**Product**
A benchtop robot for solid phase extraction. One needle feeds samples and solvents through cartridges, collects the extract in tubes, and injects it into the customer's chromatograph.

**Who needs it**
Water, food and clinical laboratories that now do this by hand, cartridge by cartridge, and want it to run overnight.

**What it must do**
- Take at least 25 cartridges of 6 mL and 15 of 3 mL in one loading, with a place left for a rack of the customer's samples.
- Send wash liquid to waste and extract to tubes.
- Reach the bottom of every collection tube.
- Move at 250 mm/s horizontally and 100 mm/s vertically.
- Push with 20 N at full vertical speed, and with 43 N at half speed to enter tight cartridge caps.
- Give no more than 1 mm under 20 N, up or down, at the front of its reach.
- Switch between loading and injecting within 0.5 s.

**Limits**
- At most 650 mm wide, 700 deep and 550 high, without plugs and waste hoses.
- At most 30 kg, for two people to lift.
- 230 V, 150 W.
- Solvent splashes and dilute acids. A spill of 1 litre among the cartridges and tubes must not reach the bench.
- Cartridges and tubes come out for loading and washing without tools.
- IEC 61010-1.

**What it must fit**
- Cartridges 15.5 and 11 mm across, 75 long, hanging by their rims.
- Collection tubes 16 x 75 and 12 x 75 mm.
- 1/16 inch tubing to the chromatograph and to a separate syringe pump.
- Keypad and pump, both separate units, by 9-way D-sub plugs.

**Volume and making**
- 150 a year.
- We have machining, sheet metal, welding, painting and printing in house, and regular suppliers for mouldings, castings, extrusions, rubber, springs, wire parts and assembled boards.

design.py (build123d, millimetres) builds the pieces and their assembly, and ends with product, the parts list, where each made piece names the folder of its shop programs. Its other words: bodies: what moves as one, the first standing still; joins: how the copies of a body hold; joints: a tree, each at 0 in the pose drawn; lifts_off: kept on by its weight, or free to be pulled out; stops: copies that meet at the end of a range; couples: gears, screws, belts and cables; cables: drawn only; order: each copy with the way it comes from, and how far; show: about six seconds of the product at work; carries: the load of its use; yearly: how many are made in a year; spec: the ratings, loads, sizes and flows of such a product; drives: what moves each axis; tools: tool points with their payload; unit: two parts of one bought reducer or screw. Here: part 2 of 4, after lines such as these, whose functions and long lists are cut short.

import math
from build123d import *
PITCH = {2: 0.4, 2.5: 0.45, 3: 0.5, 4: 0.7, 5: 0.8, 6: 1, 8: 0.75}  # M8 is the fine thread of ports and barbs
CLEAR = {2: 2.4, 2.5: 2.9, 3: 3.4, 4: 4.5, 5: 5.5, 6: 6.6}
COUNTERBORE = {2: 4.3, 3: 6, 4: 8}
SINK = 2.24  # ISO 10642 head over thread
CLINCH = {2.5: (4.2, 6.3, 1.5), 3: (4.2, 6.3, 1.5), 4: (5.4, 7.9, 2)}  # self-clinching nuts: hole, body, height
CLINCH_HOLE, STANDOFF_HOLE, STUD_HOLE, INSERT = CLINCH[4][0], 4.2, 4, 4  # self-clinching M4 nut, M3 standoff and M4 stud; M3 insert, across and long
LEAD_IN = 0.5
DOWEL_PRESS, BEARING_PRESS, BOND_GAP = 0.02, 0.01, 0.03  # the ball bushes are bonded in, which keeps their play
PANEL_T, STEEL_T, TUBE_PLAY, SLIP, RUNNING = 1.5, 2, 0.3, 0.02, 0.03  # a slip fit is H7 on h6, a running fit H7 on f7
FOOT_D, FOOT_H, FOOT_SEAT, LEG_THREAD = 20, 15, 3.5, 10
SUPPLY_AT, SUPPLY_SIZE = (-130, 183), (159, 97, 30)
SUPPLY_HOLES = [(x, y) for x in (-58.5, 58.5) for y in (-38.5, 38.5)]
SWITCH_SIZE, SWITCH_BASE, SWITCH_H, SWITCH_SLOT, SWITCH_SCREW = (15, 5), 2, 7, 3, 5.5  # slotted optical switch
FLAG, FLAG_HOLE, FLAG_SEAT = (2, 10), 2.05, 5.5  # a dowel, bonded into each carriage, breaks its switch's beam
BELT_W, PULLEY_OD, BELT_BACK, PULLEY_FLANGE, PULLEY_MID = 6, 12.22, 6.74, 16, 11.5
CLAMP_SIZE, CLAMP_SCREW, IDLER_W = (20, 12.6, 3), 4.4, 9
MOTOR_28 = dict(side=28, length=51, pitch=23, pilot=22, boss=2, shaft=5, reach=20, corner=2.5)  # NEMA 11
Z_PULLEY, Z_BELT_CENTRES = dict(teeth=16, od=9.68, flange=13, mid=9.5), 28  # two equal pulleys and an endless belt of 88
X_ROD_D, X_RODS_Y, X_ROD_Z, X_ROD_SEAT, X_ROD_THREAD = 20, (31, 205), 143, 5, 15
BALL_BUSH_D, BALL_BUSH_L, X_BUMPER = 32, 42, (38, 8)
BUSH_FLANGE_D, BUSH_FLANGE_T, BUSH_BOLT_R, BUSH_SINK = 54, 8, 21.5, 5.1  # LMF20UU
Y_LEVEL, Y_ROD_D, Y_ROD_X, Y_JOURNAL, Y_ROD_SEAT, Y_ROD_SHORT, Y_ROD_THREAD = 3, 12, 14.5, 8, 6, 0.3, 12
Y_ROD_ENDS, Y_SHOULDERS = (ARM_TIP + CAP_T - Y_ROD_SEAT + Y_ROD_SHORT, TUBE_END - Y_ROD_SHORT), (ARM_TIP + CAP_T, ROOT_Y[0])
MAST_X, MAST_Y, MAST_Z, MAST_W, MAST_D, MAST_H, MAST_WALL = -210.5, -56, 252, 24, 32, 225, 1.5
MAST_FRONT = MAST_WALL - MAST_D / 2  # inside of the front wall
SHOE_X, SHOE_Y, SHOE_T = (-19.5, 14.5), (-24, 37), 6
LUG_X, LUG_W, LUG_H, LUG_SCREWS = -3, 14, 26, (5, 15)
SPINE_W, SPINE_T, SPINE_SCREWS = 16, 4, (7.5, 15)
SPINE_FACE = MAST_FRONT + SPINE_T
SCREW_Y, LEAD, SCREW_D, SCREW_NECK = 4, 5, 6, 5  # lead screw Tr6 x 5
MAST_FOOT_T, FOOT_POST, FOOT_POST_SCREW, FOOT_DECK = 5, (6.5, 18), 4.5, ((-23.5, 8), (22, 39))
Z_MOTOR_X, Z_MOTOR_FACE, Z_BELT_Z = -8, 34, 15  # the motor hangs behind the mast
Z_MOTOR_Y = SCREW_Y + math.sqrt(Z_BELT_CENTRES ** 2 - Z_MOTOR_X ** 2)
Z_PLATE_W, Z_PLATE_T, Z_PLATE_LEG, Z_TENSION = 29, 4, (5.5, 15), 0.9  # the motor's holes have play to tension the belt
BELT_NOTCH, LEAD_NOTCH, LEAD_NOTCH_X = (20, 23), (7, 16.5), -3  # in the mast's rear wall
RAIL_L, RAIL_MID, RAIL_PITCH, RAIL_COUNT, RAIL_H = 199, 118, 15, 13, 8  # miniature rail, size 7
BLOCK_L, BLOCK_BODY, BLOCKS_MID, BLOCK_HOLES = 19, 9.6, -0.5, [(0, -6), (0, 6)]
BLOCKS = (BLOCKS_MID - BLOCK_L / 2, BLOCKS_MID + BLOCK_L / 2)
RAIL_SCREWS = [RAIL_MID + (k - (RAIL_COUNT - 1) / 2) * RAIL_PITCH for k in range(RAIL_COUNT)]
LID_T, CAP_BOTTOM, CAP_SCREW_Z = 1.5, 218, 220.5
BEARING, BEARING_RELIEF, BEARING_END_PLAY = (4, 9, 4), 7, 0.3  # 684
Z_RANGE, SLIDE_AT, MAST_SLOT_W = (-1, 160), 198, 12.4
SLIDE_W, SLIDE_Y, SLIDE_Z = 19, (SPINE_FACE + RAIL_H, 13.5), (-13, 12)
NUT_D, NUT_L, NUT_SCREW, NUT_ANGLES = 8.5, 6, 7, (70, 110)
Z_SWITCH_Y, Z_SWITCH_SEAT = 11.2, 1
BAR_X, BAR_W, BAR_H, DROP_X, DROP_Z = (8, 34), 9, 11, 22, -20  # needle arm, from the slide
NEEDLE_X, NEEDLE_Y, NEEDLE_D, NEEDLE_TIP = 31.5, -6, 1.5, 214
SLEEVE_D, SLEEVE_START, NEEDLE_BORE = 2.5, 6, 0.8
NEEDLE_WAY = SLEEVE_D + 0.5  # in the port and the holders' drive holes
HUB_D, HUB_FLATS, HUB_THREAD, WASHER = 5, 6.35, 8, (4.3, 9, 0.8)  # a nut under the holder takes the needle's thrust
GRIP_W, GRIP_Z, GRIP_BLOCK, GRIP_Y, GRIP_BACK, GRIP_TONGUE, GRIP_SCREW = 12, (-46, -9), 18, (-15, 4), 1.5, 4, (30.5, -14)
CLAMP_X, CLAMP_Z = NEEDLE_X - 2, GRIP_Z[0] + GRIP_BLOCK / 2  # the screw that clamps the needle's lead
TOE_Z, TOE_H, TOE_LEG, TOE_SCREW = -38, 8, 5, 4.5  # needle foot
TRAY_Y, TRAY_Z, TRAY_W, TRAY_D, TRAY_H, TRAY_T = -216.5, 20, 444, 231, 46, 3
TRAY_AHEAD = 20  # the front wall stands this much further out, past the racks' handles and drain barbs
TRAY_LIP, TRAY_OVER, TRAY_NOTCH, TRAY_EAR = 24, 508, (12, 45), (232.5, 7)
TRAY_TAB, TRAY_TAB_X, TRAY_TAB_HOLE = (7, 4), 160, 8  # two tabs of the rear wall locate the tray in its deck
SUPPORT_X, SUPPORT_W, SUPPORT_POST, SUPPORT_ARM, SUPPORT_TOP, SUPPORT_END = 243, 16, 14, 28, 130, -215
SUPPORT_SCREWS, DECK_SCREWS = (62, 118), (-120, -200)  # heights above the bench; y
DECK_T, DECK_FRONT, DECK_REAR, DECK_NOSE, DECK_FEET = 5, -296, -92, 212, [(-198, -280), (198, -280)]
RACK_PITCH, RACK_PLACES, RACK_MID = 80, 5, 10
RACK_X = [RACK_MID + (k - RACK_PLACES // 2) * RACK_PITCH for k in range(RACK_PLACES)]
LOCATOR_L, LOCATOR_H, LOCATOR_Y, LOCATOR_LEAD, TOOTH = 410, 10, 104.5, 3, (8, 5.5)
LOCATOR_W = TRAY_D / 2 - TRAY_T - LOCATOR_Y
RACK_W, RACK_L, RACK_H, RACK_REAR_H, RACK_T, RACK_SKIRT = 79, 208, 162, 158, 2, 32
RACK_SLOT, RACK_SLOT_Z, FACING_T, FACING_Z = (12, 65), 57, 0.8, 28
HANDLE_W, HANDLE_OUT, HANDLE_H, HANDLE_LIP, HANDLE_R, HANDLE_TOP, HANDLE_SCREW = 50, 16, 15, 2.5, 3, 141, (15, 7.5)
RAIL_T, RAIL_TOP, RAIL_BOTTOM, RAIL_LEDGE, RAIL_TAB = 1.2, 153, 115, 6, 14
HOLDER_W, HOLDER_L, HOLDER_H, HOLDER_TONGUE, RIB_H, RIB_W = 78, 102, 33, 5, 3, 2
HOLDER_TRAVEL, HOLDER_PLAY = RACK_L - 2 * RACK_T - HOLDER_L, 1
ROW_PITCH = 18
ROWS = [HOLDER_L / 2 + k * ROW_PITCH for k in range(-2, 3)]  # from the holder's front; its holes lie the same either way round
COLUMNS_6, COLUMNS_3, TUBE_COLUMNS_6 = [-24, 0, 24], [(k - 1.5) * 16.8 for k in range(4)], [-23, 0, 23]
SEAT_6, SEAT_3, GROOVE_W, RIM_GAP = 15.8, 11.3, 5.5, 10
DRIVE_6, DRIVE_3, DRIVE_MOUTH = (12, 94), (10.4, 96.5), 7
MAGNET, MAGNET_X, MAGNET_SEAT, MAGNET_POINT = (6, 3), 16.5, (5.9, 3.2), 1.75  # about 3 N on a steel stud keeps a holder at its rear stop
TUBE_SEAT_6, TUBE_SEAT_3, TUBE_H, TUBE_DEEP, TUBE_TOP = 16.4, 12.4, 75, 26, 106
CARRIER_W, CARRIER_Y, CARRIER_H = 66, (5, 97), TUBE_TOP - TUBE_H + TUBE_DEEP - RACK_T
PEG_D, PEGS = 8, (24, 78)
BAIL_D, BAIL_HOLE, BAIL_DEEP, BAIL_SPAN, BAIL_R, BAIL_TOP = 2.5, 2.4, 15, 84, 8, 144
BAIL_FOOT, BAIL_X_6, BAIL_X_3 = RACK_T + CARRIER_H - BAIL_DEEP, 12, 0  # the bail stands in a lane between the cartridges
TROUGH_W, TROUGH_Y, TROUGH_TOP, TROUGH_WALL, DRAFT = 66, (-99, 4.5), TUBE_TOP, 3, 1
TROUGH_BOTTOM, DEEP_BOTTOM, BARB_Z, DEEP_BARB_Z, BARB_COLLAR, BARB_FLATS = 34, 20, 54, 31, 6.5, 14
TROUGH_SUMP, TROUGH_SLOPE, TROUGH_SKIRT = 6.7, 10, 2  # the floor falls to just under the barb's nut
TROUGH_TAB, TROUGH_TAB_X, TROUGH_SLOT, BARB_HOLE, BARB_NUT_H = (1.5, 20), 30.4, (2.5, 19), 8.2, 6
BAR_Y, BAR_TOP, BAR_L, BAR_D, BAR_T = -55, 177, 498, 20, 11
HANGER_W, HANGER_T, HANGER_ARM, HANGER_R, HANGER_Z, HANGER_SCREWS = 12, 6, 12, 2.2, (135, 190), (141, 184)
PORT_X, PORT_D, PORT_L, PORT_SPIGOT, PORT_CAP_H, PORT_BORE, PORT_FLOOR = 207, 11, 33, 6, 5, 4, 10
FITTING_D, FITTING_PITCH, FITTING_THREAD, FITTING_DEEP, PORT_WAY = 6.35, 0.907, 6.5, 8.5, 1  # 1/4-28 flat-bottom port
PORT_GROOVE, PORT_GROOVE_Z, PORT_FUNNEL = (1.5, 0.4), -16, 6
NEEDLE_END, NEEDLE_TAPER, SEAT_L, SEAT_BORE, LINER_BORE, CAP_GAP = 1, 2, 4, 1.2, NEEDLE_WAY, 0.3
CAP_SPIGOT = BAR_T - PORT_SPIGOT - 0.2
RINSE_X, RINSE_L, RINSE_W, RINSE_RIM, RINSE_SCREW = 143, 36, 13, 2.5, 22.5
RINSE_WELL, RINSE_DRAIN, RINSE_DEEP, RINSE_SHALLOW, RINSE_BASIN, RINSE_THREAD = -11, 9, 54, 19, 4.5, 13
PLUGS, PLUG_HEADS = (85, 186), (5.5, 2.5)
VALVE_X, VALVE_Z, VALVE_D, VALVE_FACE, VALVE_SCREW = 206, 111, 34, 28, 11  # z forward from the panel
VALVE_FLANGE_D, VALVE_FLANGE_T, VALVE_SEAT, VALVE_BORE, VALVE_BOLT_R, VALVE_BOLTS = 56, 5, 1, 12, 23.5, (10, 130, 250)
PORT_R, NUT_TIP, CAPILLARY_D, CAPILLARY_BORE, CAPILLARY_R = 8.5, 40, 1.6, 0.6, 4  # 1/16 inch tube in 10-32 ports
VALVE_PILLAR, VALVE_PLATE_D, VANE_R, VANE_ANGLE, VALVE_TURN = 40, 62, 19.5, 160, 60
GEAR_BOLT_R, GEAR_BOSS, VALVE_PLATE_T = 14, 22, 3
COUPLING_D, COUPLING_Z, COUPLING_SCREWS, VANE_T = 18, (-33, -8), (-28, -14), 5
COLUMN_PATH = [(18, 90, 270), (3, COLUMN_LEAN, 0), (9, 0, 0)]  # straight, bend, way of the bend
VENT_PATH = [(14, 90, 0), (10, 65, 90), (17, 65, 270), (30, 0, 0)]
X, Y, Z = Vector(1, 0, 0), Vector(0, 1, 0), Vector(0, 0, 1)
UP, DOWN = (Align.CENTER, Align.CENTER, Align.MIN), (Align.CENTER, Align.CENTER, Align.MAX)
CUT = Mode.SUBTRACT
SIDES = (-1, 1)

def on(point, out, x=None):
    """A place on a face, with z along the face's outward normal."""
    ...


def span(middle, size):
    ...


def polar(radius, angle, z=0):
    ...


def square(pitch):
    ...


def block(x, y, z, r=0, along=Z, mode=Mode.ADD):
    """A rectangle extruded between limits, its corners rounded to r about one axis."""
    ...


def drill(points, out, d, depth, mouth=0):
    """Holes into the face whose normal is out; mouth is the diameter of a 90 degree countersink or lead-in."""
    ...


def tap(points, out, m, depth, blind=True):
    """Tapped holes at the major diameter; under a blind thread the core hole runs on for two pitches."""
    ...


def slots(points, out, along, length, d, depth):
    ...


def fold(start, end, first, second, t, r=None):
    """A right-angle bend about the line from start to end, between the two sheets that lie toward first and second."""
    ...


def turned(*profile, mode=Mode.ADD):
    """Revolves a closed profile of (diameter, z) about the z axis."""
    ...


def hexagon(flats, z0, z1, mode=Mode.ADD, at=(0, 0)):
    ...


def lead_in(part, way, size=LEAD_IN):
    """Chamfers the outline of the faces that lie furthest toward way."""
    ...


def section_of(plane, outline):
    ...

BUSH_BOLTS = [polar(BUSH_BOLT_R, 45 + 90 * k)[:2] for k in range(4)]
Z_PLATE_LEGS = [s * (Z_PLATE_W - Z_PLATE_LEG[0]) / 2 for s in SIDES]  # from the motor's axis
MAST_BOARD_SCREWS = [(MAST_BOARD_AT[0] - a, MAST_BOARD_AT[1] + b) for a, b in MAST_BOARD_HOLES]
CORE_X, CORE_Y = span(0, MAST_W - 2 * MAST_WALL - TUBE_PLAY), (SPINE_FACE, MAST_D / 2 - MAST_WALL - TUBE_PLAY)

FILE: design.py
def make_mast_spine():
    with BuildPart() as part:
        block(span(0, SPINE_W), (MAST_FRONT, SPINE_FACE), (0, MAST_H - LID_T - 0.3))
        drill([(LUG_X, MAST_FRONT, z) for z in LUG_SCREWS], -Y, CLEAR[4], SPINE_T)
        tap([(0, MAST_FRONT, z) for z in RAIL_SCREWS], -Y, 2, SPINE_T, blind=False)
        drill([(FOOT_POST_SCREW, MAST_FRONT, z) for z in SPINE_SCREWS], -Y, CLEAR[2.5], SPINE_T, 2.5 * SINK)
        drill([(LUG_X, MAST_FRONT, CAP_SCREW_Z)], -Y, CLEAR[3], SPINE_T)
    return part.part


def make_mast_foot():  # holds the lead screw's lower bearing, and reaches out behind the mast to carry the Z motor
    half, ((left, right), (front, rear)) = SPINE_W / 2, FOOT_DECK
    outline = [(-half, SPINE_FACE, 0), (right, SPINE_FACE, 0), (right, rear, 2), (left, rear, 2), (left, front, 2), (-half, front, 4.2)]
    with BuildPart() as part:
        extrude(section_of(Plane.XY, outline), amount=MAST_FOOT_T, dir=Z)
        block((-half, half), (SPINE_FACE, SPINE_FACE + FOOT_POST[0]), (MAST_FOOT_T, FOOT_POST[1]))
        drill([(0, SCREW_Y, MAST_FOOT_T)], Z, BEARING[1] + SLIP, BEARING[2], BEARING[1] + 0.6)
        drill([(0, SCREW_Y, MAST_FOOT_T)], Z, BEARING_RELIEF, MAST_FOOT_T)
        drill([(Z_MOTOR_X + x, Z_MOTOR_Y, 0) for x in Z_PLATE_LEGS], -Z, CLEAR[2.5], MAST_FOOT_T, 2.5 * SINK)
        drill([(Z_MOTOR_X + MOTOR_28["pitch"] / 2, Z_MOTOR_Y - MOTOR_28["pitch"] / 2, 0)], -Z, 4.5, MAST_FOOT_T)  # for the driver, to a motor screw
        tap([(LUG_X, SPINE_FACE, z) for z in LUG_SCREWS], -Y, 4, FOOT_POST[0] + 1.6)
        tap([(FOOT_POST_SCREW, SPINE_FACE, z) for z in SPINE_SCREWS], -Y, 2.5, FOOT_POST[0], blind=False)
    return part.part


def make_z_motor_plate():  # a table on two legs, from the motor's axis
    under = Z_MOTOR_FACE - Z_PLATE_T
    with BuildPart() as part:
        block(span(0, Z_PLATE_W), span(0, Z_PLATE_W), (under, Z_MOTOR_FACE), 1.5)
        for x in Z_PLATE_LEGS:
            block(span(x, Z_PLATE_LEG[0]), span(0, Z_PLATE_LEG[1]), (MAST_FOOT_T, under))
        drill([(0, 0, Z_MOTOR_FACE)], Z, MOTOR_28["pilot"] + 1, MOTOR_28["boss"] + 0.2)
        drill([(0, 0, Z_MOTOR_FACE)], Z, Z_PULLEY["flange"] + 2, Z_PLATE_T)
        drill([(*p, Z_MOTOR_FACE) for p in square(MOTOR_28["pitch"])], Z, 2.5 + Z_TENSION, Z_PLATE_T)
        tap([(x, 0, MAST_FOOT_T) for x in Z_PLATE_LEGS], -Z, 2.5, 6.5)
    return part.part


def make_mast_tube():
    length, right, rear = MAST_H - LID_T, MAST_W / 2, (MAST_D / 2 - MAST_WALL, MAST_D / 2)
    slot = (SLIDE_AT - Z_RANGE[1] - BAR_H / 2, SLIDE_AT - Z_RANGE[0] + BAR_H / 2)  # its ends stop the needle arm
    with BuildPart() as part:
        block(span(0, MAST_W), span(0, MAST_D), (0, length), 1)
        block(span(0, MAST_W - 2 * MAST_WALL), span(0, MAST_D - 2 * MAST_WALL), (0, length), mode=CUT)
        block((right - MAST_WALL, right), span(SCREW_Y, MAST_SLOT_W), slot, 1.6, X, CUT)
        block(span(0, BELT_NOTCH[0]), rear, span(0, 2 * BELT_NOTCH[1]), 3.2, Y, CUT)  # for the foot and the belt
        block(span(LEAD_NOTCH_X, LEAD_NOTCH[0]), rear, span(length, 2 * LEAD_NOTCH[1]), 3.2, Y, CUT)  # for the home switch's lead
        drill([(x, rear[1], z) for x, z in MAST_BOARD_SCREWS], Y, CLINCH[2.5][0], MAST_WALL)  # for the board's nuts, set over a mandrel
        drill([(LUG_X, -MAST_D / 2, z) for z in LUG_SCREWS], -Y, CLEAR[4], MAST_WALL)
        drill([(LUG_X, -MAST_D / 2, CAP_SCREW_Z)], -Y, CLEAR[3], MAST_WALL)
    return part.part


def make_mast_cap():  # from its underside
    lid = MAST_H - LID_T - CAP_BOTTOM
    with BuildPart() as part:
        block(CORE_X, CORE_Y, (0, lid), 1.5)
        lead_in(part, -Z)
        block(span(0, MAST_W), span(0, MAST_D), (lid, lid + LID_T), 1)
        drill([(0, SCREW_Y, 0)], -Z, BEARING[1] + SLIP, BEARING[2] + BEARING_END_PLAY, BEARING[1] + 0.6)  # slides over the bearing
        drill([(0, SCREW_Y, 0)], -Z, BEARING_RELIEF, BEARING[2] + 1.5)
        block(span(0, SWITCH_SIZE[0] + 1.6), (Z_SWITCH_Y - SWITCH_SIZE[1] / 2 - 1, MAST_D), (0, Z_SWITCH_SEAT), 1.8, Z, CUT)  # seat of the home switch
        tap([(s * SWITCH_SCREW, Z_SWITCH_Y, Z_SWITCH_SEAT) for s in SIDES], -Z, 2, 3.8)
        tap([(LUG_X, SPINE_FACE, CAP_SCREW_Z - CAP_BOTTOM)], -Y, 3, 5.5)
    return part.part


def make_z_slide():  # from the needle arm's level
    with BuildPart() as part:
        block(span(0, SLIDE_W), SLIDE_Y, SLIDE_Z, 2)
        block((BAR_X[0], SLIDE_W), span(SCREW_Y, BAR_W + 0.1), SLIDE_Z, mode=CUT)  # keys the needle arm
        drill([(0, SCREW_Y, SLIDE_Z[1])], Z, 7, SLIDE_Z[1] - SLIDE_Z[0])
        drill([(0, SCREW_Y, SLIDE_Z[0])], -Z, NUT_D + 0.2, NUT_L + 0.5, NUT_D + 0.8)
        tap([(polar(NUT_SCREW, a)[0], SCREW_Y + polar(NUT_SCREW, a)[1], SLIDE_Z[0]) for a in NUT_ANGLES], -Z, 2, 4.5)
        corners = [(x, SLIDE_Y[1], z) for z in BLOCKS for _, x in BLOCK_HOLES]
        drill(corners, Y, 2.2, SLIDE_Y[1] - SLIDE_Y[0])
        drill(corners, Y, COUNTERBORE[2], 2)
        tap([(BAR_X[0], SCREW_Y, 0)], X, 3, BAR_X[0], blind=False)
        drill([(0, Z_SWITCH_Y, SLIDE_Z[1])], Z, FLAG_HOLE, FLAG_SEAT)
    return part.part


def make_needle_arm():
    y = span(SCREW_Y, BAR_W)
    outline = [(BAR_X[0], BAR_H / 2, 0), (BAR_X[0], -BAR_H / 2, 0), (DROP_X, -BAR_H / 2, 2.2), (DROP_X, DROP_Z, 1), (BAR_X[1], DROP_Z, 1), (BAR_X[1], BAR_H / 2, 1)]
    with BuildPart() as part:
        extrude(section_of(Plane.XZ.offset(-SCREW_Y), outline), amount=BAR_W / 2, both=True)
        block((NEEDLE_X - GRIP_W / 2, BAR_X[1] + 10), (y[0], GRIP_BACK), (DROP_Z - 10, GRIP_Z[1] + 2.5), 2.2, Y, CUT)  # seat of the holder
        drill([(BAR_X[1], SCREW_Y, 0)], X, CLEAR[3], BAR_X[1] - BAR_X[0])
        drill([(BAR_X[1], SCREW_Y, 0)], X, COUNTERBORE[3], 5)
        tap([(GRIP_SCREW[0], y[1], GRIP_SCREW[1])], Y, 3, BAR_W, blind=False)
    return part.part


def make_needle_holder():  # insulates the needle, which is also the level probe
    x, top, face = span(NEEDLE_X, GRIP_W), GRIP_Z[0] + GRIP_BLOCK, GRIP_BACK - GRIP_TONGUE
    with BuildPart() as part:
        block(x, GRIP_Y, (GRIP_Z[0], top))
        block(x, (face, GRIP_BACK), (top, GRIP_Z[1]))  # the tongue also keeps the hub's hexagon from turning
        block(x, (GRIP_BACK, GRIP_Y[1]), (top, DROP_Z))  # this ledge passes the needle's thrust into the arm
        drill([(NEEDLE_X, NEEDLE_Y, top)], Z, HUB_D, GRIP_BLOCK)
        drill([(GRIP_SCREW[0], face, GRIP_SCREW[1])], -Y, CLEAR[3], GRIP_TONGUE, 3 * SINK)
        drill([(CLAMP_X, GRIP_Y[0], CLAMP_Z)], -Y, INSERT, INSERT + 1)
    return part.part


def make_needle_foot():  # steadies the needle and strips the cartridge caps off it
    x, toe = SHOE_X[1], TOE_Z + TOE_H
    outline = [(x, 1, 0), (x, TOE_Z, 1), (NEEDLE_X + 4, TOE_Z, 2), (NEEDLE_X + 4, toe, 2), (x + TOE_LEG, toe, 2.2), (x + TOE_LEG, 1, 1)]
    with BuildPart() as part:
        extrude(section_of(Plane.XZ.offset(-NEEDLE_Y), outline), amount=8, both=True)
        drill([(NEEDLE_X, NEEDLE_Y, toe)], Z, SLEEVE_D + 0.3, TOE_H, 3.5)
        drill([(x + TOE_LEG, NEEDLE_Y + s * TOE_SCREW, -SHOE_T / 2) for s in SIDES], X, CLEAR[3], TOE_LEG)
    return part.part


# ================================================================ tray
def make_tray_support():  # from the bench under the front panel
    arm = TRAY_Z + SUPPORT_ARM
    outline = [(0, TRAY_Z, 0), (0, SUPPORT_TOP, 0), (-SUPPORT_POST, SUPPORT_TOP, 3), (-SUPPORT_POST, arm, 6), (SUPPORT_END, arm, 8), (SUPPORT_END, TRAY_Z, 0)]
    with BuildPart() as part:
        extrude(section_of(Plane.YZ, outline), amount=SUPPORT_W / 2, both=True)
        drill([(0, -SUPPORT_POST, z) for z in SUPPORT_SCREWS], -Y, CLEAR[4], SUPPORT_POST)
        tap([(0, y, TRAY_Z) for y in DECK_SCREWS], -Z, 4, 9)
    return part.part


def make_tray_deck():  # the frame that the tray rests on
    side = SUPPORT_X + SUPPORT_W / 2
    half = [(side, DECK_REAR, 5), (side, SUPPORT_END, 5), (DECK_NOSE, SUPPORT_END - 15, 5), (DECK_NOSE, DECK_FRONT, 8)]
    with BuildPart() as part:
        extrude(section_of(Plane.XY, [(-x, y, r) for x, y, r in half] + half[::-1]), amount=DECK_T, dir=Z)
        for s in SIDES:
            block((s * 15, s * (DECK_NOSE - 32)), (DECK_FRONT + 28, DECK_REAR - 30), (0, DECK_T), 12, Z, CUT)
            drill([(s * SUPPORT_X, y, DECK_T) for y in DECK_SCREWS], Z, CLEAR[4], DECK_T)
        tap([(x, y, DECK_T) for x, y in DECK_FEET], Z, 4, DECK_T, blind=False)
        drill([(s * TRAY_TAB_X, TRAY_Y + (TRAY_D - TRAY_T) / 2, DECK_T) for s in SIDES], Z, TRAY_TAB_HOLE, DECK_T)
    return part.part


def make_tray():  # a channel without holes; its two ends are welded on, liquid-tight all round
    t, wall, end = TRAY_T, TRAY_W / 2, TRAY_D / 2 - TRAY_T
    x, brim, front = wall - 2 * t, TRAY_H - 2 * t, -end - TRAY_AHEAD
    with BuildPart() as part:
        block((-x, x), (front, end), (0, t))
        for s in SIDES:
            fold((s * x, front, 2 * t), (s * x, end, 2 * t), -Z, s * X, t)
            block((s * (wall - t), s * wall), (front, end), (2 * t, brim))
            fold((s * (wall + t), front, brim), (s * (wall + t), end, brim), -s * X, Z, t)
            block((s * (wall + t), s * TRAY_OVER / 2), (front, end), (TRAY_H - t, TRAY_H))
            block((s * (TRAY_OVER / 2 - TRAY_NOTCH[0]), s * TRAY_OVER), (TRAY_D / 2 - TRAY_NOTCH[1], TRAY_D), (brim, TRAY_H), 4, Z, CUT)
    return part.part


def make_tray_front():  # from its inner face
    half = [(TRAY_W / 2, 0, 0), (*TRAY_EAR, 3), (TRAY_W / 2, TRAY_LIP, 0)]
    with BuildPart() as part:
        extrude(section_of(Plane.XZ, half + [(-x, z, r) for x, z, r in half[::-1]]), amount=TRAY_T, dir=-Y)
    return part.part


def make_tray_back():  # from its inner face
    with BuildPart() as part:
        block(span(0, TRAY_W), (0, TRAY_T), (0, TRAY_H))
        for s in SIDES:
            block(span(s * TRAY_TAB_X, TRAY_TAB[0]), (0, TRAY_T), (-TRAY_TAB[1], TRAY_TAB[1]), 1.5, Y)
    return part.part


def make_rack_locator():  # a tooth enters each end of each rack, and the bevel leads the rack down onto it
    half, (width, length) = LOCATOR_L / 2, TOOTH
    tooth = [(-width / 2, 0, 1.6), (-width / 2, -length, 3.5), (width / 2, -length, 3.5), (width / 2, 0, 1.6)]
    teeth = [(x - RACK_MID + a, b, r) for x in RACK_X for a, b, r in tooth]
    with BuildPart() as part:
        extrude(section_of(Plane.XY, [(-half, LOCATOR_W, 0), (-half, 0, 0), *teeth, (half, 0, 0), (half, LOCATOR_W, 0)]), amount=LOCATOR_H, dir=Z)
        chamfer([e for e in part.edges().group_by(Axis.Z)[-1] if e.center().Y < 0.1], LOCATOR_LEAD)
    return part.part


# ================================================================ racks
def make_rack_shell():
    t, side, end = RACK_T, RACK_W / 2, RACK_L / 2
    x, y = side - 2 * t, end - 2 * t
    with BuildPart() as part:
        block((-x, x), (-y, y), (0, t))
        for s, height in ((-1, RACK_H), (1, RACK_REAR_H)):
            fold((2 - x, s * y, 2 * t), (x - 2, s * y, 2 * t), -Z, s * Y, t)
            block((2 - x, x - 2), (s * (end - t), s * end), (2 * t, 4 * t))
            block((-side, side), (s * (end - t), s * end), (3 * t, height), 4, Y)
            fold((s * x, 2 - y, 2 * t), (s * x, y - 2, 2 * t), -Z, s * X, t)
            block((s * (side - t), s * side), (2 - y, y - 2), (2 * t, RACK_SKIRT))
            block(span(0, TOOTH[0] + 1), (s * (LOCATOR_Y - TOOTH[1] - 1), s * end), (0, LOCATOR_H + 1), mode=CUT)
        slots([(0, -end, RACK_SLOT_Z)], -Y, Z, RACK_SLOT[1] - RACK_SLOT[0], RACK_SLOT[0], t)
        drill([(s * HANDLE_SCREW[0], -end, HANDLE_TOP - HANDLE_SCREW[1]) for s in SIDES], -Y, CLEAR[3], t)
        drill([(MAGNET_X, end, RAIL_TOP)], Y, STUD_HOLE, t)
        drill([(0, peg, t) for peg in PEGS], Z, PEG_D + 0.5, t)
        slots([(s * TROUGH_TAB_X, sum(TROUGH_Y) / 2, t) for s in SIDES], Z, Y, TROUGH_SLOT[1], TROUGH_SLOT[0], t)
    return part.part


def make_rack_rail():  # spot-welded to the shell by its tabs: the right one, from its outer face; turned round, it is the left one
    t, end = RAIL_T, RACK_L / 2 - RACK_T
    y, tab_top = end - 2 * t, RAIL_TOP - HOLDER_TONGUE - 2
    with BuildPart() as part:
        block((-t, 0), (-y, y), (RAIL_BOTTOM, RAIL_TOP - 2 * t))
        fold((-2 * t, -y, RAIL_TOP - 2 * t), (-2 * t, y, RAIL_TOP - 2 * t), X, Z, t)
        block((-RAIL_LEDGE, -2 * t), (-y, y), (RAIL_TOP - t, RAIL_TOP))
        for s in SIDES:
            fold((-2 * t, s * y, RAIL_BOTTOM), (-2 * t, s * y, tab_top), X, s * Y, t)
            block((-RAIL_TAB, -2 * t), (s * (end - t), s * end), (RAIL_BOTTOM, tab_top))
    return part.part


def make_rack_facing():
    with BuildPart() as part:
        block(span(0, RACK_W), (-FACING_T, 0), (FACING_Z, RACK_H))
        fillet(part.edges().filter_by(Axis.Y).group_by(Axis.Z)[-1], 4)
        slots([(0, 0, RACK_SLOT_Z)], Y, Z, RACK_SLOT[1] - RACK_SLOT[0], RACK_SLOT[0], FACING_T)
        drill([(s * HANDLE_SCREW[0], 0, HANDLE_TOP - HANDLE_SCREW[1]) for s in SIDES], Y, CLEAR[3], FACING_T)
    return part.part


def handle_outline():
    """The extruded section as (y, z, corner radius), from its top edge on the rack's front."""
    out, h = HANDLE_OUT, HANDLE_H
    return [(0, 0, 0.5), (-out, 0, 1), (-out, -h, 1), (HANDLE_LIP - out, -h, 1), (HANDLE_LIP - out, -3, 1), (-4.5, -3, 1), (-4.5, -12, 0.5), (0, -12, 0.5)]


def make_rack_handle():
    with BuildPart() as part:
        extrude(section_of(Plane.YZ, handle_outline()), amount=HANDLE_W / 2, both=True)
        block(span(0, HANDLE_W), (-HANDLE_OUT, 0), (-HANDLE_H, HANDLE_H), HANDLE_R, Y, Mode.INTERSECT)
        tap([(s * HANDLE_SCREW[0], 0, -HANDLE_SCREW[1]) for s in SIDES], Y, 3, 4.5, blind=False)
    return part.part


def holder(columns, seat, drive, ribs_x, ribs_y):
    """A mobile holder, from the front of its sliding face. The needle enters the rear drive hole to shift it along the rails."""
    deck = HOLDER_H - RIB_H
    with BuildPart() as part:
        block(span(0, HOLDER_W), (0, HOLDER_L), (0, HOLDER_H))
        block(span(0, RACK_W - 2 * RAIL_LEDGE - HOLDER_PLAY), (0, HOLDER_L), (-HOLDER_TONGUE, 0))
        for a, b in zip(ribs_x, ribs_x[1:]):
            block((a + RIB_W / 2, b - RIB_W / 2), (0, HOLDER_L), (deck, HOLDER_H), mode=CUT)
        for a, b in zip(ribs_y, ribs_y[1:]):
            block(span(0, HOLDER_W), (a + RIB_W / 2, b - RIB_W / 2), (deck, HOLDER_H), mode=CUT)
        for x in columns:
            if ribs_y:  # the cartridges' rims pass the ribs and lie on the deck
                block(span(x, RIM_GAP), (RIB_W, HOLDER_L - RIB_W), (deck, HOLDER_H), mode=CUT)
            block(span(x, GROOVE_W), (0, HOLDER_L), (-HOLDER_TONGUE, 0), mode=CUT)
        drill([(x, y, deck) for x in columns for y in ROWS], Z, seat, deck + HOLDER_TONGUE)
        drill([(*drive, deck), (-drive[0], HOLDER_L - drive[1], deck)], Z, NEEDLE_WAY, 15, DRIVE_MOUTH)
        with Locations(on((MAGNET_X, HOLDER_L, 0), Y)):  # the magnet's seat: reamed, ending in the drill's point
            Cylinder(MAGNET_SEAT[0] / 2, MAGNET_SEAT[1], align=DOWN, mode=CUT)
            with Locations((0, 0, -MAGNET_SEAT[1])):
                Cone(0, MAGNET_SEAT[0] / 2, MAGNET_POINT, align=DOWN, mode=CUT)
    return part.part


def make_holder_6_ml():
    return holder(COLUMNS_6, SEAT_6, DRIVE_6, [], [RIB_W / 2, *[y + ROW_PITCH / 2 for y in ROWS[:-1]], HOLDER_L - RIB_W / 2])


def make_holder_3_ml():
    step = COLUMNS_3[1] - COLUMNS_3[0]
    return holder(COLUMNS_3, SEAT_3, DRIVE_3, [k * step for k in range(-2, 3)], [])


def carrier(columns, seat, bail):
    with BuildPart() as part:
        block(span(0, CARRIER_W), CARRIER_Y, (0, CARRIER_H), 4)
        with Locations(*[(0, y, 0) for y in PEGS]):
            Cylinder(PEG_D / 2, RACK_T - 0.2, align=DOWN)
        drill([(x, y, CARRIER_H) for x in columns for y in ROWS], Z, seat, TUBE_DEEP)
        drill([(bail, y, CARRIER_H) for y in span(HOLDER_L / 2, BAIL_SPAN)], Z, BAIL_HOLE, BAIL_DEEP)
    return part.part


def make_tube_carrier_15():
    return carrier(TUBE_COLUMNS_6, TUBE_SEAT_6, BAIL_X_6)


def make_tube_carrier_20():
    return carrier(COLUMNS_3, TUBE_SEAT_3, BAIL_X_3)

def make_carrier_bail():  # from the end of its front leg
    height = BAIL_TOP - BAIL_FOOT
    with BuildPart() as part:
        with BuildLine() as path:
            FilletPolyline((0, 0, 0), (0, 0, height), (0, BAIL_SPAN, height), (0, BAIL_SPAN, 0), radius=BAIL_R)
        with BuildSketch():
            Circle(BAIL_D / 2)
        sweep(path=path.line)
    return part.part


def tapered(x, y, top, bottom, r, draft):
    """A drafted block that hangs from a rounded rectangle at the height top."""
    with BuildSketch(Plane.XY.offset(top)) as outline:
        with Locations((sum(x) / 2, sum(y) / 2)):
            RectangleRounded(x[1] - x[0], y[1] - y[0], r)
    with BuildPart() as part:
        extrude(outline.sketch, amount=bottom - top, taper=draft)
    return part.part


def trough_floor(barb, y):
    """The height of the trough's floor, which rises from under the barb to the rear."""
    return barb - TROUGH_SUMP + (y - TROUGH_Y[0] - TROUGH_WALL) * math.tan(math.radians(TROUGH_SLOPE))


def trough_room(barb):
    w = TROUGH_WALL
    with BuildPart() as part:
        add(tapered(span(0, TROUGH_W - 2 * w), (TROUGH_Y[0] + w, TROUGH_Y[1] - w), TROUGH_TOP, RACK_T, 3, DRAFT))
        split(bisect_by=Plane(origin=(0, 0, trough_floor(barb, 0)), z_dir=Z.rotate(Axis.X, TROUGH_SLOPE)))
        fillet(part.faces().sort_by(Axis.Z)[0].edges(), w / 3)
    return part.part


def trough_moulding(bottom, barb):
    """The drain trough as moulded: a basin with a front skirt on two runners, with a tab under each that drops into the rack's floor."""
    inside, lean = TROUGH_TAB_X - TROUGH_TAB[0] / 2, math.tan(math.radians(DRAFT))
    top, skirt, rear = inside - (TROUGH_TOP - RACK_T) * lean, barb_place(bottom)[0].Y + TROUGH_SKIRT, TROUGH_Y[1] + 5
    root = skirt + (trough_floor(barb, skirt) - TROUGH_WALL - bottom) * lean
    across = section_of(Plane.XZ, [(-inside, RACK_T, 0), (inside, RACK_T, 0), (top, TROUGH_TOP, 0), (-top, TROUGH_TOP, 0)])
    roof = [(y, trough_floor(barb, y) - TROUGH_WALL, r) for y, r in ((rear, 0), (root, 1))]
    lengthwise = section_of(Plane.YZ, [(-RACK_L, RACK_T, 0), (rear, RACK_T, 0), *roof, (skirt, bottom, 0), (-RACK_L, bottom, 0)])
    with BuildPart() as hollow:
        extrude(across, amount=RACK_L, both=True)
        extrude(lengthwise, amount=RACK_W, both=True, mode=Mode.INTERSECT)
    with BuildPart() as part:
        add(tapered(span(0, TROUGH_W), TROUGH_Y, TROUGH_TOP, RACK_T, 3 + TROUGH_WALL, DRAFT))
        add([trough_room(barb), hollow.part], mode=CUT)
        for s in SIDES:
            block((s * inside, s * (inside + TROUGH_TAB[0])), span(sum(TROUGH_Y) / 2, TROUGH_TAB[1]), (0.2, RACK_T))
    return part.part


def barb_place(height):
    """On the trough's drafted front wall, square to it."""
    lean = math.radians(DRAFT)
    return Vector(0, TROUGH_Y[0] + (TROUGH_TOP - height) * math.tan(lean), height), Vector(0, -math.cos(lean), -math.sin(lean))


def trough(bottom, height):
    point, out = barb_place(height)
    with BuildPart() as part:
        add(trough_moulding(bottom, height))
        drill([point + out], out, BARB_HOLE, TROUGH_WALL + 2)
    return part.part


def make_trough():
    return trough(TROUGH_BOTTOM, BARB_Z)


def make_deep_trough():
    return trough(DEEP_BOTTOM, DEEP_BARB_Z)


# ================================================================ crossbar and valve
def make_crossbar_hanger():  # from the bench under the front panel
    seat, tip, step = BAR_TOP - BAR_T, BAR_Y - BAR_D / 2, BAR_Y + BAR_D / 2 + HANGER_R  # the step stands back by its corner's radius
    outline = [(0, HANGER_Z[0], 0), (0, HANGER_Z[1], 0), (-HANGER_T, HANGER_Z[1], 1), (-HANGER_T, BAR_TOP, HANGER_R), (step, BAR_TOP, 0), (step, seat, HANGER_R),
               (tip, seat, 0), (tip, seat - HANGER_ARM, 3), (-HANGER_T, seat - HANGER_ARM, 3.5), (-HANGER_T, HANGER_Z[0], 1)]
    with BuildPart() as part:
        extrude(section_of(Plane.YZ, outline), amount=HANGER_W / 2, both=True)
        drill([(0, -HANGER_T, z) for z in HANGER_SCREWS], -Y, CLEAR[4], HANGER_T)
        tap([(0, BAR_Y, seat)], Z, 4, HANGER_ARM, blind=False)
    return part.part


def make_crossbar():  # from the middle of its top
    with BuildPart() as part:
        block(span(0, BAR_L), span(0, BAR_D), (-BAR_T, 0), 2)
        block(span(RINSE_X, RINSE_L + 0.4), span(0, RINSE_W + 0.4), (-BAR_T, 0), 3.5, Z, CUT)
        drill([(s * SUPPORT_X, 0, 0) for s in SIDES], Z, CLEAR[4], BAR_T, 4 * SINK)
        tap([(RINSE_X + s * RINSE_SCREW, 0, 0) for s in SIDES], Z, 3, BAR_T, blind=False)
        tap([(x, 0, 0) for x in (PORT_X, *PLUGS)], Z, 8, BAR_T, blind=False)
    return part.part


def make_rinse_station():  # from the underside of its rim; the needle flushes the deep well, which spills over to the drain
    x, y = span(0, RINSE_L), span(0, RINSE_W)
    with BuildPart() as part:
        block(span(0, 2 * RINSE_SCREW + 8), span(0, BAR_D - 2), (0, RINSE_RIM), 3)
        block(x, y, (-RINSE_SHALLOW, 0), 4)
        block(span(RINSE_WELL, 14), y, (-RINSE_DEEP, -RINSE_SHALLOW), 4)
        block((x[0] + 3, x[1] - 3), span(0, RINSE_W - 5), (-RINSE_BASIN, RINSE_RIM), 3.2, Z, CUT)
        drill([(RINSE_WELL, 0, 0)], Z, 5, RINSE_DEEP - 6)
        tap([(RINSE_DRAIN, 0, -RINSE_SHALLOW)], -Z, 6, RINSE_THREAD)  # its core hole opens into the basin
        drill([(s * RINSE_SCREW, 0, RINSE_RIM) for s in SIDES], Z, CLEAR[3], RINSE_RIM)
    return part.part


def spigot(length):
    """An M8 x 0.75 spigot on z = 0, with its relief and lead-in."""
    return [(6.8, 0), (6.8, 1.5), (8, 1.5), (8, length - 0.6), (6.8, length)]


def make_port_body():  # from the crossbar's underside
    with BuildPart() as part:
        turned((0, -PORT_L), (PORT_D - 1, -PORT_L), (PORT_D, 0.5 - PORT_L), (PORT_D, 0), *spigot(PORT_SPIGOT), (0, PORT_SPIGOT))
        width, depth = PORT_GROOVE
        turned(*[(PORT_D - 2 * depth * inner, PORT_GROOVE_Z + s * width / 2) for inner, s in ((0, -1), (1, -1), (1, 1), (0, 1))], mode=CUT)
        drill([(0, 0, PORT_SPIGOT)], Z, PORT_BORE, PORT_SPIGOT + PORT_L - PORT_FLOOR)
        for d, depth in ((FITTING_D, FITTING_THREAD), (round(FITTING_D - FITTING_PITCH, 2), FITTING_DEEP), (PORT_WAY, PORT_FLOOR)):
            drill([(0, 0, -PORT_L)], -Z, d, depth)
    return part.part


def make_port_cap():  # from the crossbar's top, spigot toward +z; its funnel leads the needle in
    with BuildPart() as part:
        turned((0, -PORT_CAP_H), (PORT_D - 3, -PORT_CAP_H), (PORT_D, 1.5 - PORT_CAP_H), (PORT_D, 0), *spigot(CAP_SPIGOT), (0, CAP_SPIGOT))
        drill([(0, 0, -PORT_CAP_H)], -Z, NEEDLE_WAY, PORT_CAP_H + CAP_SPIGOT, PORT_FUNNEL)
    return part.part


def make_needle_seal():
    with BuildPart() as part:
        Cylinder(PORT_BORE / 2, SEAT_L, align=UP)
        drill([(0, 0, SEAT_L)], Z, SEAT_BORE, SEAT_L, LINER_BORE)
    return part.part


def make_valve_flange():
    with BuildPart() as part:
        Cylinder(VALVE_FLANGE_D / 2, VALVE_FLANGE_T, align=UP)
        lead_in(part, Z, 1)
        drill([(0, 0, VALVE_FLANGE_T)], Z, VALVE_D + 0.1, VALVE_SEAT)
        drill([(0, 0, 0)], -Z, VALVE_BORE, VALVE_FLANGE_T)
        drill([(s * VALVE_SCREW, 0, 0) for s in SIDES], -Z, CLEAR[4], VALVE_FLANGE_T, 4 * SINK)
        drill([polar(VALVE_BOLT_R, a) for a in VALVE_BOLTS], -Z, CLEAR[4], VALVE_FLANGE_T)
    return part.part


GEAR_TURN = VANE_ANGLE + VALVE_TURN / 2
GEAR_BOLTS = [polar(GEAR_BOLT_R, GEAR_TURN + 90 * k)[:2] for k in range(4)]
VALVE_SWITCHES = (VANE_ANGLE, VANE_ANGLE + VALVE_TURN)


def make_valve_plate():
    with BuildPart() as part:
        Cylinder(VALVE_PLATE_D / 2, VALVE_PLATE_T, align=DOWN)
        drill([(0, 0, 0)], Z, GEAR_BOSS + 0.3, VALVE_PLATE_T)
        drill([(*p, 0) for p in GEAR_BOLTS], Z, 3.2, VALVE_PLATE_T)
        drill([polar(VALVE_BOLT_R, a) for a in VALVE_BOLTS], Z, CLEAR[4], VALVE_PLATE_T)
        tap([polar(VANE_R + s * SWITCH_SCREW, a) for a in VALVE_SWITCHES for s in SIDES], Z, 2, VALVE_PLATE_T, blind=False)
    return part.part


def make_valve_coupling():  # its vane points along x and carries the flag pin
    rear, front = COUPLING_Z
    with BuildPart() as part:
        with Locations((0, 0, rear)):
            Cylinder(COUPLING_D / 2, front - rear, align=UP)
        with BuildSketch(Plane.XY.offset(rear)):
            tilt = math.degrees(math.acos((COUPLING_D / 2 - 3) / VANE_R))
            hub, tip = polar(COUPLING_D / 2, tilt), polar(3, tilt)
            Polygon((hub[0], -hub[1]), (VANE_R + tip[0], -tip[1]), (VANE_R + tip[0], tip[1]), hub[:2], align=None)
            with Locations((VANE_R, 0)):
                Circle(3)
        extrude(amount=VANE_T)
        drill([(0, 0, front)], Z, 6, front - rear, 6 + 2 * LEAD_IN)
        drill([(0, 0, rear)], -Z, 8, 11, 8 + 2 * LEAD_IN)
        drill([(VANE_R, 0, rear)], -Z, FLAG_HOLE, VANE_T)
        tap([(-COUPLING_D / 2, 0, z) for z in COUPLING_SCREWS], -X, 4, COUPLING_D / 2, blind=False)
    return part.part


def capillary_path(path):
    """Edges and end place of a tube that leaves the origin along z; each bend turns toward its angle in the xy plane."""
    point, way, edges = Vector(), Z, []
    for straight, angle, toward in path:
        edges.append(Edge.make_line(point, point + way * straight))
        point += way * straight
        if angle:
            aim = Vector(polar(1, toward))
            side = (aim - way * aim.dot(way)).normalized()
            arc = lambda a: point + (side * (1 - math.cos(a)) + way * math.sin(a)) * CAPILLARY_R
            turn = math.radians(angle)
            edges.append(Edge.make_three_point_arc(point, arc(turn / 2), arc(turn)))
            point, way = arc(turn), way * math.cos(turn) + side * math.sin(turn)
    return edges, point, way


def capillary(path):
    with BuildPart() as part:
        with BuildSketch():
            Circle(CAPILLARY_D / 2)
            Circle(CAPILLARY_BORE / 2, mode=CUT)
        sweep(path=Wire(capillary_path(path)[0]))
    return part.part


def make_column_capillary():
    return capillary(COLUMN_PATH)


def make_vent_capillary():
    return capillary(VENT_PATH)


# ================================================================ bought parts
def make_screw(size):
    kind, thread = size.split(" M")
    m, length = map(float, thread.split("x"))
    with BuildPart() as part:
        tip = [(0, -length), (0.76 * m, -length), (m, 0.12 * m - length)]
        if kind == "ISO4762":
            d, top = {2: 3.8, 2.5: 4.5, 3: 5.5, 4: 7, 5: 8.5}[m], m
            turned(*tip, (m, 0), (d, 0), (d, 0.9 * m), (d - 0.2 * m, top), (0, top))
        elif kind == "ISO7380":
            d, top = 1.9 * m, 0.55 * m
            with BuildSketch(Plane.XZ):
                with BuildLine():
                    Polyline((0.39 * m, top), (0, top), *[(a / 2, z) for a, z in tip], (m / 2, 0), (d / 2, 0), (d / 2, 0.08 * m))
                    RadiusArc((d / 2, 0.08 * m), (0.39 * m, top), -m)
                make_face()
            revolve(axis=Axis.Z)
        elif kind == "ISO10642":
            top = 0
            turned(*tip, (m, (1 - SINK) * m / 2), (SINK * m, 0), (0, 0))
        else:  # ISO4026
            top = 0
            turned(*tip, (m, 0), (0, 0))
        hexagon({"ISO4762": 0.78, "ISO4026": 0.5}.get(kind, 0.62) * m, top - 0.4 * m, top, CUT)
    return part.part


def make_nut(m, flats, h, collar=0):  # with a collar, a lock nut ISO 10511
    with BuildPart() as part:
        hexagon(flats, 0, h)
        if collar:
            turned((0, h), (0.94 * flats, h), (0.8 * flats, h + collar), (0, h + collar))
        drill([(0, 0, h + collar)], Z, m, h + collar)
    return part.part


def make_stud(length):  # self-clinching, its head flush with the sheet
    with BuildPart() as part:
        turned((0, 0), (STUD_HOLE, 0), (STUD_HOLE, length - 0.5), (STUD_HOLE - 1, length), (0, length))
    return part.part


def make_pin(d, length):  # ISO 2338
    with BuildPart() as part:
        Cylinder(d / 2, length, align=UP)
        chamfer(part.edges().filter_by(GeomType.CIRCLE), 0.1 * d)
    return part.part


def make_sleeve(bore, d, length, edge=0):
    with BuildPart() as part:
        Cylinder(d / 2, length, align=UP)
        if edge:
            chamfer(part.edges().filter_by(GeomType.CIRCLE), edge)
        drill([(0, 0, length)], Z, bore, length)
    return part.part


def make_clinch_nut(m):
    hole, body, height = CLINCH[m]
    with BuildPart() as part:
        turned((m, -0.9), (hole, -0.9), (hole, 0), (body, 0), (body, height), (m, height))
    return part.part


def make_flanged_bush():  # from the seat of its flange
    with BuildPart() as part:
        turned((0, -BUSH_FLANGE_T), (BUSH_FLANGE_D, -BUSH_FLANGE_T), (BUSH_FLANGE_D, 0), (BALL_BUSH_D, 0),
               (BALL_BUSH_D, BALL_BUSH_L - BUSH_FLANGE_T), (0, BALL_BUSH_L - BUSH_FLANGE_T))
        drill([(0, 0, -BUSH_FLANGE_T)], -Z, X_ROD_D + 0.03, BALL_BUSH_L)
        drill([(*p, -BUSH_FLANGE_T) for p in BUSH_BOLTS], -Z, CLEAR[5], BUSH_FLANGE_T)
        drill([(*p, -BUSH_FLANGE_T) for p in BUSH_BOLTS], -Z, 9, BUSH_SINK)
    return part.part


def make_magnet():
    with BuildPart() as part:
        Cylinder(MAGNET[0] / 2, MAGNET[1], align=UP)
        chamfer(part.edges().filter_by(GeomType.CIRCLE), 0.2)
    return part.part


def make_foot():
    with BuildPart() as part:
        Cone(FOOT_D / 2 - 1.5, FOOT_D / 2, FOOT_H, align=DOWN)
        fillet(part.edges().group_by(Axis.Z)[0], 1.5)
        drill([(0, 0, 0)], Z, 4.3, FOOT_H)
        drill([(0, 0, -FOOT_H)], -Z, 9, FOOT_H - FOOT_SEAT)
    return part.part


def make_x_rod():  # hardened and ground to h6, tapped at one end
    with BuildPart() as part:
        Cylinder(X_ROD_D / 2, X_ROD_L, align=UP)
        chamfer(part.edges().filter_by(GeomType.CIRCLE), LEAD_IN)
        drill([(0, 0, 0)], -Z, 6, X_ROD_THREAD)
    return part.part


def make_y_rod():  # from its front end; hardened and ground to f7, with a tapped journal at each end
    front, rear = (y - Y_ROD_ENDS[0] for y in Y_SHOULDERS)
    with BuildPart() as part:
        Cylinder(Y_JOURNAL / 2, Y_ROD_L, align=UP)
        with Locations((0, 0, front)):
            Cylinder((Y_ROD_D - RUNNING) / 2, rear - front, align=UP)
        chamfer([e for e in part.edges().filter_by(GeomType.CIRCLE) if e.radius > Y_JOURNAL / 2 + 1 or not front - 1 < e.center().Z < rear + 1], LEAD_IN)
        drill([(0, 0, 0)], -Z, 4, Y_ROD_THREAD)
        drill([(0, 0, Y_ROD_L)], Z, 4, Y_ROD_THREAD)
    return part.part


def make_pillar():
    with BuildPart() as part:
        hexagon(7, 0, VALVE_PILLAR)
        drill([(0, 0, VALVE_PILLAR)], Z, 4, VALVE_PILLAR)
    return part.part


def make_stepper_case(side, length, pitch, pilot, boss, shaft, reach, corner):
    with BuildPart() as part:
        Box(side, side, length, align=DOWN)
        chamfer(part.edges().filter_by(Axis.Z), corner)
        Cylinder(pilot / 2, boss, align=UP)
        drill([(0, 0, boss)], Z, shaft + 0.1, boss + length - 4)
        if side > 50:  # through holes in a flange, with room behind it for nuts
            drill([(*p, 0) for p in square(pitch)], Z, 5.1, 5)
            for x, y in square(side):
                block(span(x, side - pitch + 10), span(y, side - pitch + 10), (-length, -5), 4, Z, CUT)
        else:
            drill([(*p, 0) for p in square(pitch)], Z, *((3, 4.5) if side > 30 else (2.5, 2.5)))
    return part.part


def make_flat_shaft(d, back, reach, flat, flat_length):  # the flat faces +x
    with BuildPart() as part:
        turned((0, -back), (d, -back), (d, reach - 0.4), (d - 0.8, reach), (0, reach))
        block((d / 2 - flat, d), (-d, d), (reach - flat_length, reach), mode=CUT)
    return part.part


def make_lead_screw():  # Tr6 x 5 with four starts, from the mast's lower end: a journal at each end, and a neck with a flat for the pulley
    journal, neck, end = BEARING[0] + BEARING_PRESS / 2, Z_BELT_Z + 4.5, BEARING[2] + 0.3
    with BuildPart() as part:
        turned((0, MAST_FOOT_T - end), (journal - 0.6, MAST_FOOT_T - end), (journal, MAST_FOOT_T - BEARING[2]), (journal, MAST_FOOT_T),
               (SCREW_NECK, MAST_FOOT_T), (SCREW_NECK, neck), (SCREW_D, neck), (SCREW_D, CAP_BOTTOM - 0.5), (SCREW_NECK, CAP_BOTTOM),
               (journal, CAP_BOTTOM), (journal, CAP_BOTTOM + BEARING[2]), (journal - 0.6, CAP_BOTTOM + end), (0, CAP_BOTTOM + end))
        block((SCREW_NECK / 2 - 0.5, SCREW_D), span(0, SCREW_D), (MAST_FOOT_T + 1.5, MAST_FOOT_T + 6.5), mode=CUT)
    return part.part


def make_lead_nut():
    with BuildPart() as part:
        Cylinder(NUT_D / 2, NUT_L, align=UP)
        block((-5.5, 5.5), (-5.5, 9), (-2.5, 0), 2.5)
        drill([(0, 0, NUT_L)], Z, SCREW_D, NUT_L + 2.5)
        drill([polar(NUT_SCREW, a) for a in NUT_ANGLES], Z, CLEAR[2], 2.5)
    return part.part


def toothed_rim(z0, z1, teeth=20, od=PULLEY_OD):
    with BuildSketch(Plane.XY.offset(z0)) as rim:
        Circle(od / 2)
        with PolarLocations(od / 2, teeth):
            Rectangle(1.5, 1.1, mode=CUT)
    extrude(rim.sketch, amount=z1 - z0)


def make_pulley(bore, teeth=20, od=PULLEY_OD, flange=PULLEY_FLANGE, mid=PULLEY_MID):
    with BuildPart() as part:
        Cylinder(flange / 2, mid - 3.5, align=UP)
        toothed_rim(mid - 3.5, mid + 3.5, teeth, od)
        with Locations((0, 0, mid + 3.5)):
            Cylinder(flange / 2, 1, align=UP)
        drill([(0, 0, 0)], -Z, bore, 20)
        for way in (X, Y):
            drill([way * flange / 2 + Z * 3.5], way, 3, flange / 2)
    return part.part


def make_idler():  # runs on its sleeve by two ball bearings
    with BuildPart() as part:
        toothed_rim(-3.4, 3.4)
        with Locations((0, 0, -3.8), (0, 0, 3.8)):
            Cylinder(PULLEY_FLANGE / 2, 0.8)
        drill([(0, 0, 5)], Z, 5.06, 10)
    return part.part


def make_belt(centres, od=PULLEY_OD):  # the ends of the long ones meet under their clamps
    with BuildPart() as part:
        with BuildSketch():
            with Locations((centres / 2, 0)):
                SlotCenterToCenter(centres, od + 2 * BELT_BACK - PULLEY_OD)
                SlotCenterToCenter(centres, od, mode=CUT)
        extrude(amount=BELT_W / 2, both=True)
    return part.part


def make_belt_clamp():
    length, width, t = CLAMP_SIZE
    with BuildPart() as part:
        block(span(0, length), span(0, width), (0, t), 1)
        block(span(0, length), span(0, BELT_W + 0.2), (0, BELT_BACK - PULLEY_OD / 2), mode=CUT)
        drill([(0, s * CLAMP_SCREW, t) for s in SIDES], Z, CLEAR[2], t)
    return part.part


def rail_section(length, play, mode=Mode.ADD):
    w, waist = 3.5 + play, 2.9 + play
    half = [(w, -play), (w, 2.2), (waist, 2.8), (waist, 3.2), (w, 3.8), (w, 4.8 + play)]
    with BuildSketch(Plane.YZ) as section:
        Polygon(*half, *[(-a, b) for a, b in half[::-1]], align=None)
    extrude(section.sketch, amount=length / 2, both=True, mode=mode)


def make_rail():
    with BuildPart() as part:
        rail_section(RAIL_L, 0)
        drill([(z - RAIL_MID, 0, 4.8) for z in RAIL_SCREWS], Z, CLEAR[2], 4.8)
        drill([(z - RAIL_MID, 0, 4.8) for z in RAIL_SCREWS], Z, 4.2, 2.3)
    return part.part


def make_rail_block():
    with BuildPart() as part:
        block(span(0, BLOCK_BODY), span(0, 17), (1.5, RAIL_H))
        block(span(0, BLOCK_L), span(0, 16.5), (1.5, RAIL_H - 0.3))
        rail_section(30, 0.05, CUT)
        drill([(*p, RAIL_H) for p in BLOCK_HOLES], Z, 2, 2.5)
    return part.part


def make_switch():
    with BuildPart() as part:
        block(span(0, SWITCH_SIZE[0]), span(0, SWITCH_SIZE[1]), (0, SWITCH_BASE), 1)
        block(span(0, SWITCH_SLOT + 3.8), span(0, SWITCH_SIZE[1]), (SWITCH_BASE, SWITCH_H))
        block(span(0, SWITCH_SLOT), span(0, SWITCH_SIZE[1]), (SWITCH_BASE, SWITCH_H), mode=CUT)
        drill([(s * SWITCH_SCREW, 0, SWITCH_BASE) for s in SIDES], Z, 2.2, SWITCH_BASE)
    return part.part


def make_needle():  # from the top of the holder's block; the ferrule and nut in its hub grip a 1/16 inch tube
    tip = NEEDLE_TIP - (MAST_Z + SLIDE_AT + GRIP_Z[0] + GRIP_BLOCK)
    sleeve, stud, hub = tip + SLEEVE_START, -GRIP_BLOCK - HUB_THREAD, HUB_D - RUNNING
    with BuildPart() as part:
        turned((0, tip), (NEEDLE_END, tip), (NEEDLE_D, tip + NEEDLE_TAPER), (NEEDLE_D, sleeve), (SLEEVE_D, sleeve + 1), (SLEEVE_D, stud),
               (4 - PITCH[4], stud), (4, stud + PITCH[4] / 2), (4, -GRIP_BLOCK), (hub, -GRIP_BLOCK), (hub, 0), (4, 0), (4, 9), (0, 9))
        hexagon(HUB_FLATS, 0, 6)
        drill([(0, 0, 9)], Z, CAPILLARY_D, 8)
        drill([(0, 0, 9)], Z, NEEDLE_BORE, 9 - tip)
    return part.part


def make_barb(m, thread, collar, flats, hose=8):  # from the face that presses its seal
    neck, crest = collar + 4, hose + 0.4
    end = neck + 2 * hose + 1
    barbs = [(d, neck + k * hose / 2) for k in (1, 2, 3) for d in (hose - 1, crest)]
    with BuildPart() as part:
        turned((0, -thread), (m, -thread), (m, 0), (11.5, 0), (11.5, collar), (crest, collar), (crest, neck), *barbs, (hose - 1.4, end), (0, end))
        hexagon(flats, collar, neck)
        drill([(0, 0, end)], Z, min(m, hose) / 2, end + thread)
    return part.part


def make_port_fitting():  # nut and ferrule as one, from the port's mouth
    with BuildPart() as part:
        turned((CAPILLARY_D, -4.5), (8, -4.5), (8, -0.5), (FITTING_D, -0.5), (FITTING_D, FITTING_THREAD - 1.5), (5, FITTING_THREAD - 1.5),
               (5, FITTING_DEEP), (CAPILLARY_D, FITTING_DEEP))
    return part.part


def make_blanking_plug(head):
    with BuildPart() as part:
        turned((0, -6), (8, -6), (8, 0), (10, 0), (10, head - 0.5), (9, head), (0, head))
        block((-5, 5), span(0, 1.2), (head - 1.5, head), mode=CUT)
    return part.part


def make_valve_body():  # from the panel: body, stator with three screws, and six port nuts
    rear = VALVE_FLANGE_T - VALVE_SEAT
    with BuildPart() as part:
        turned((6.1, rear), (VALVE_D - 0.6, rear), (VALVE_D, rear + 0.3), (VALVE_D, 17), (VALVE_D - 1, 17.5), (VALVE_D, 18),
               (VALVE_D, VALVE_FACE - 1), (VALVE_D - 2, VALVE_FACE), (0, VALVE_FACE), (0, 17), (6.1, 17))
        for k in range(6):
            at = polar(PORT_R, 30 + 60 * k)[:2]
            with Locations((*at, VALVE_FACE)):
                Cylinder(2.4, 8, align=UP)
            hexagon(6.35, NUT_TIP - 5, NUT_TIP, at=at)
        drill([polar(PORT_R, 30 + 60 * k, NUT_TIP) for k in range(6)], Z, CAPILLARY_D, 8)
        for k in range(3):
            at = polar(13.2, 120 * k)[:2]
            with Locations((*at, VALVE_FACE)):
                Cylinder(2.75, 2, align=UP)
            hexagon(2.8, VALVE_FACE - 0.5, VALVE_FACE + 2, CUT, at)
        drill([(s * VALVE_SCREW, 0, rear) for s in SIDES], -Z, 4, 8)
    return part.part


def make_gear_motor():
    with BuildPart() as part:
        turned((8.1, 2.5), (GEAR_BOSS, 2.5), (GEAR_BOSS, 0), (36, 0), (36, -39), (35, -39.5), (35.8, -40),
               (35.8, -95.5), (33.8, -96.5), (11, -96.5), (11, -98.5), (0, -98.5), (0, -7.5), (8.1, -7.5))
        drill([polar(GEAR_BOLT_R, 90 * k) for k in range(4)], Z, 3, 7)
    return part.part


def make_guard_column():  # from the mouth of its first finger-tight fitting: a body of two hexagon halves between two port nuts
    with BuildPart() as part:
        turned((CAPILLARY_D, 0), (8, 0), (9, 1), (9, 7), (5, 8), (5, 11), (12, 11), (12, 48), (5, 48), (5, 51), (9, 52), (9, 58), (8, 59),
               (0, 59), (0, 7), (CAPILLARY_D, 7))
        for z0, z1 in ((12, 30), (32, 47)):
            with BuildPart():
                hexagon(16, z0, z1)
                turned((0, z0), (15.6, z0), (19, z0 + 1), (19, z1 - 1), (15.6, z1), (0, z1), mode=Mode.INTERSECT)
        for z in (9, 48):
            hexagon(8, z, z + 2)
    return part.part


def make_finger_fitting():
    with BuildPart() as part:
        turned((CAPILLARY_D, 0), (8, 0), (10, 1.5), (10, 10), (7.5, 13), (4.8, 13), (4.8, 19), (2.4, 23), (CAPILLARY_D, 23))
    return part.part


def make_supply():  # without its terminal cover
    (length, width, height), step = SUPPLY_SIZE, 17
    with BuildPart() as part:
        block(span(0, length), span(0, width), (0, height))
        block((length / 2 - step, length), span(0, width), (height - 13, height), mode=CUT)
        for k in range(-3, 5):  # barriers between the terminals
            block((length / 2 - step, length / 2 - 2), span(9.5 * (k - 0.5), 1.5), (height - 13, height - 5))
        for k in range(-7, 7):  # vents
            block(span(8 * k - 4, 4), span(0, width - 20), (height - 1, height), mode=CUT)
        drill([(x, y, 0) for x, y in SUPPLY_HOLES], -Z, 3, 3)
    return part.part
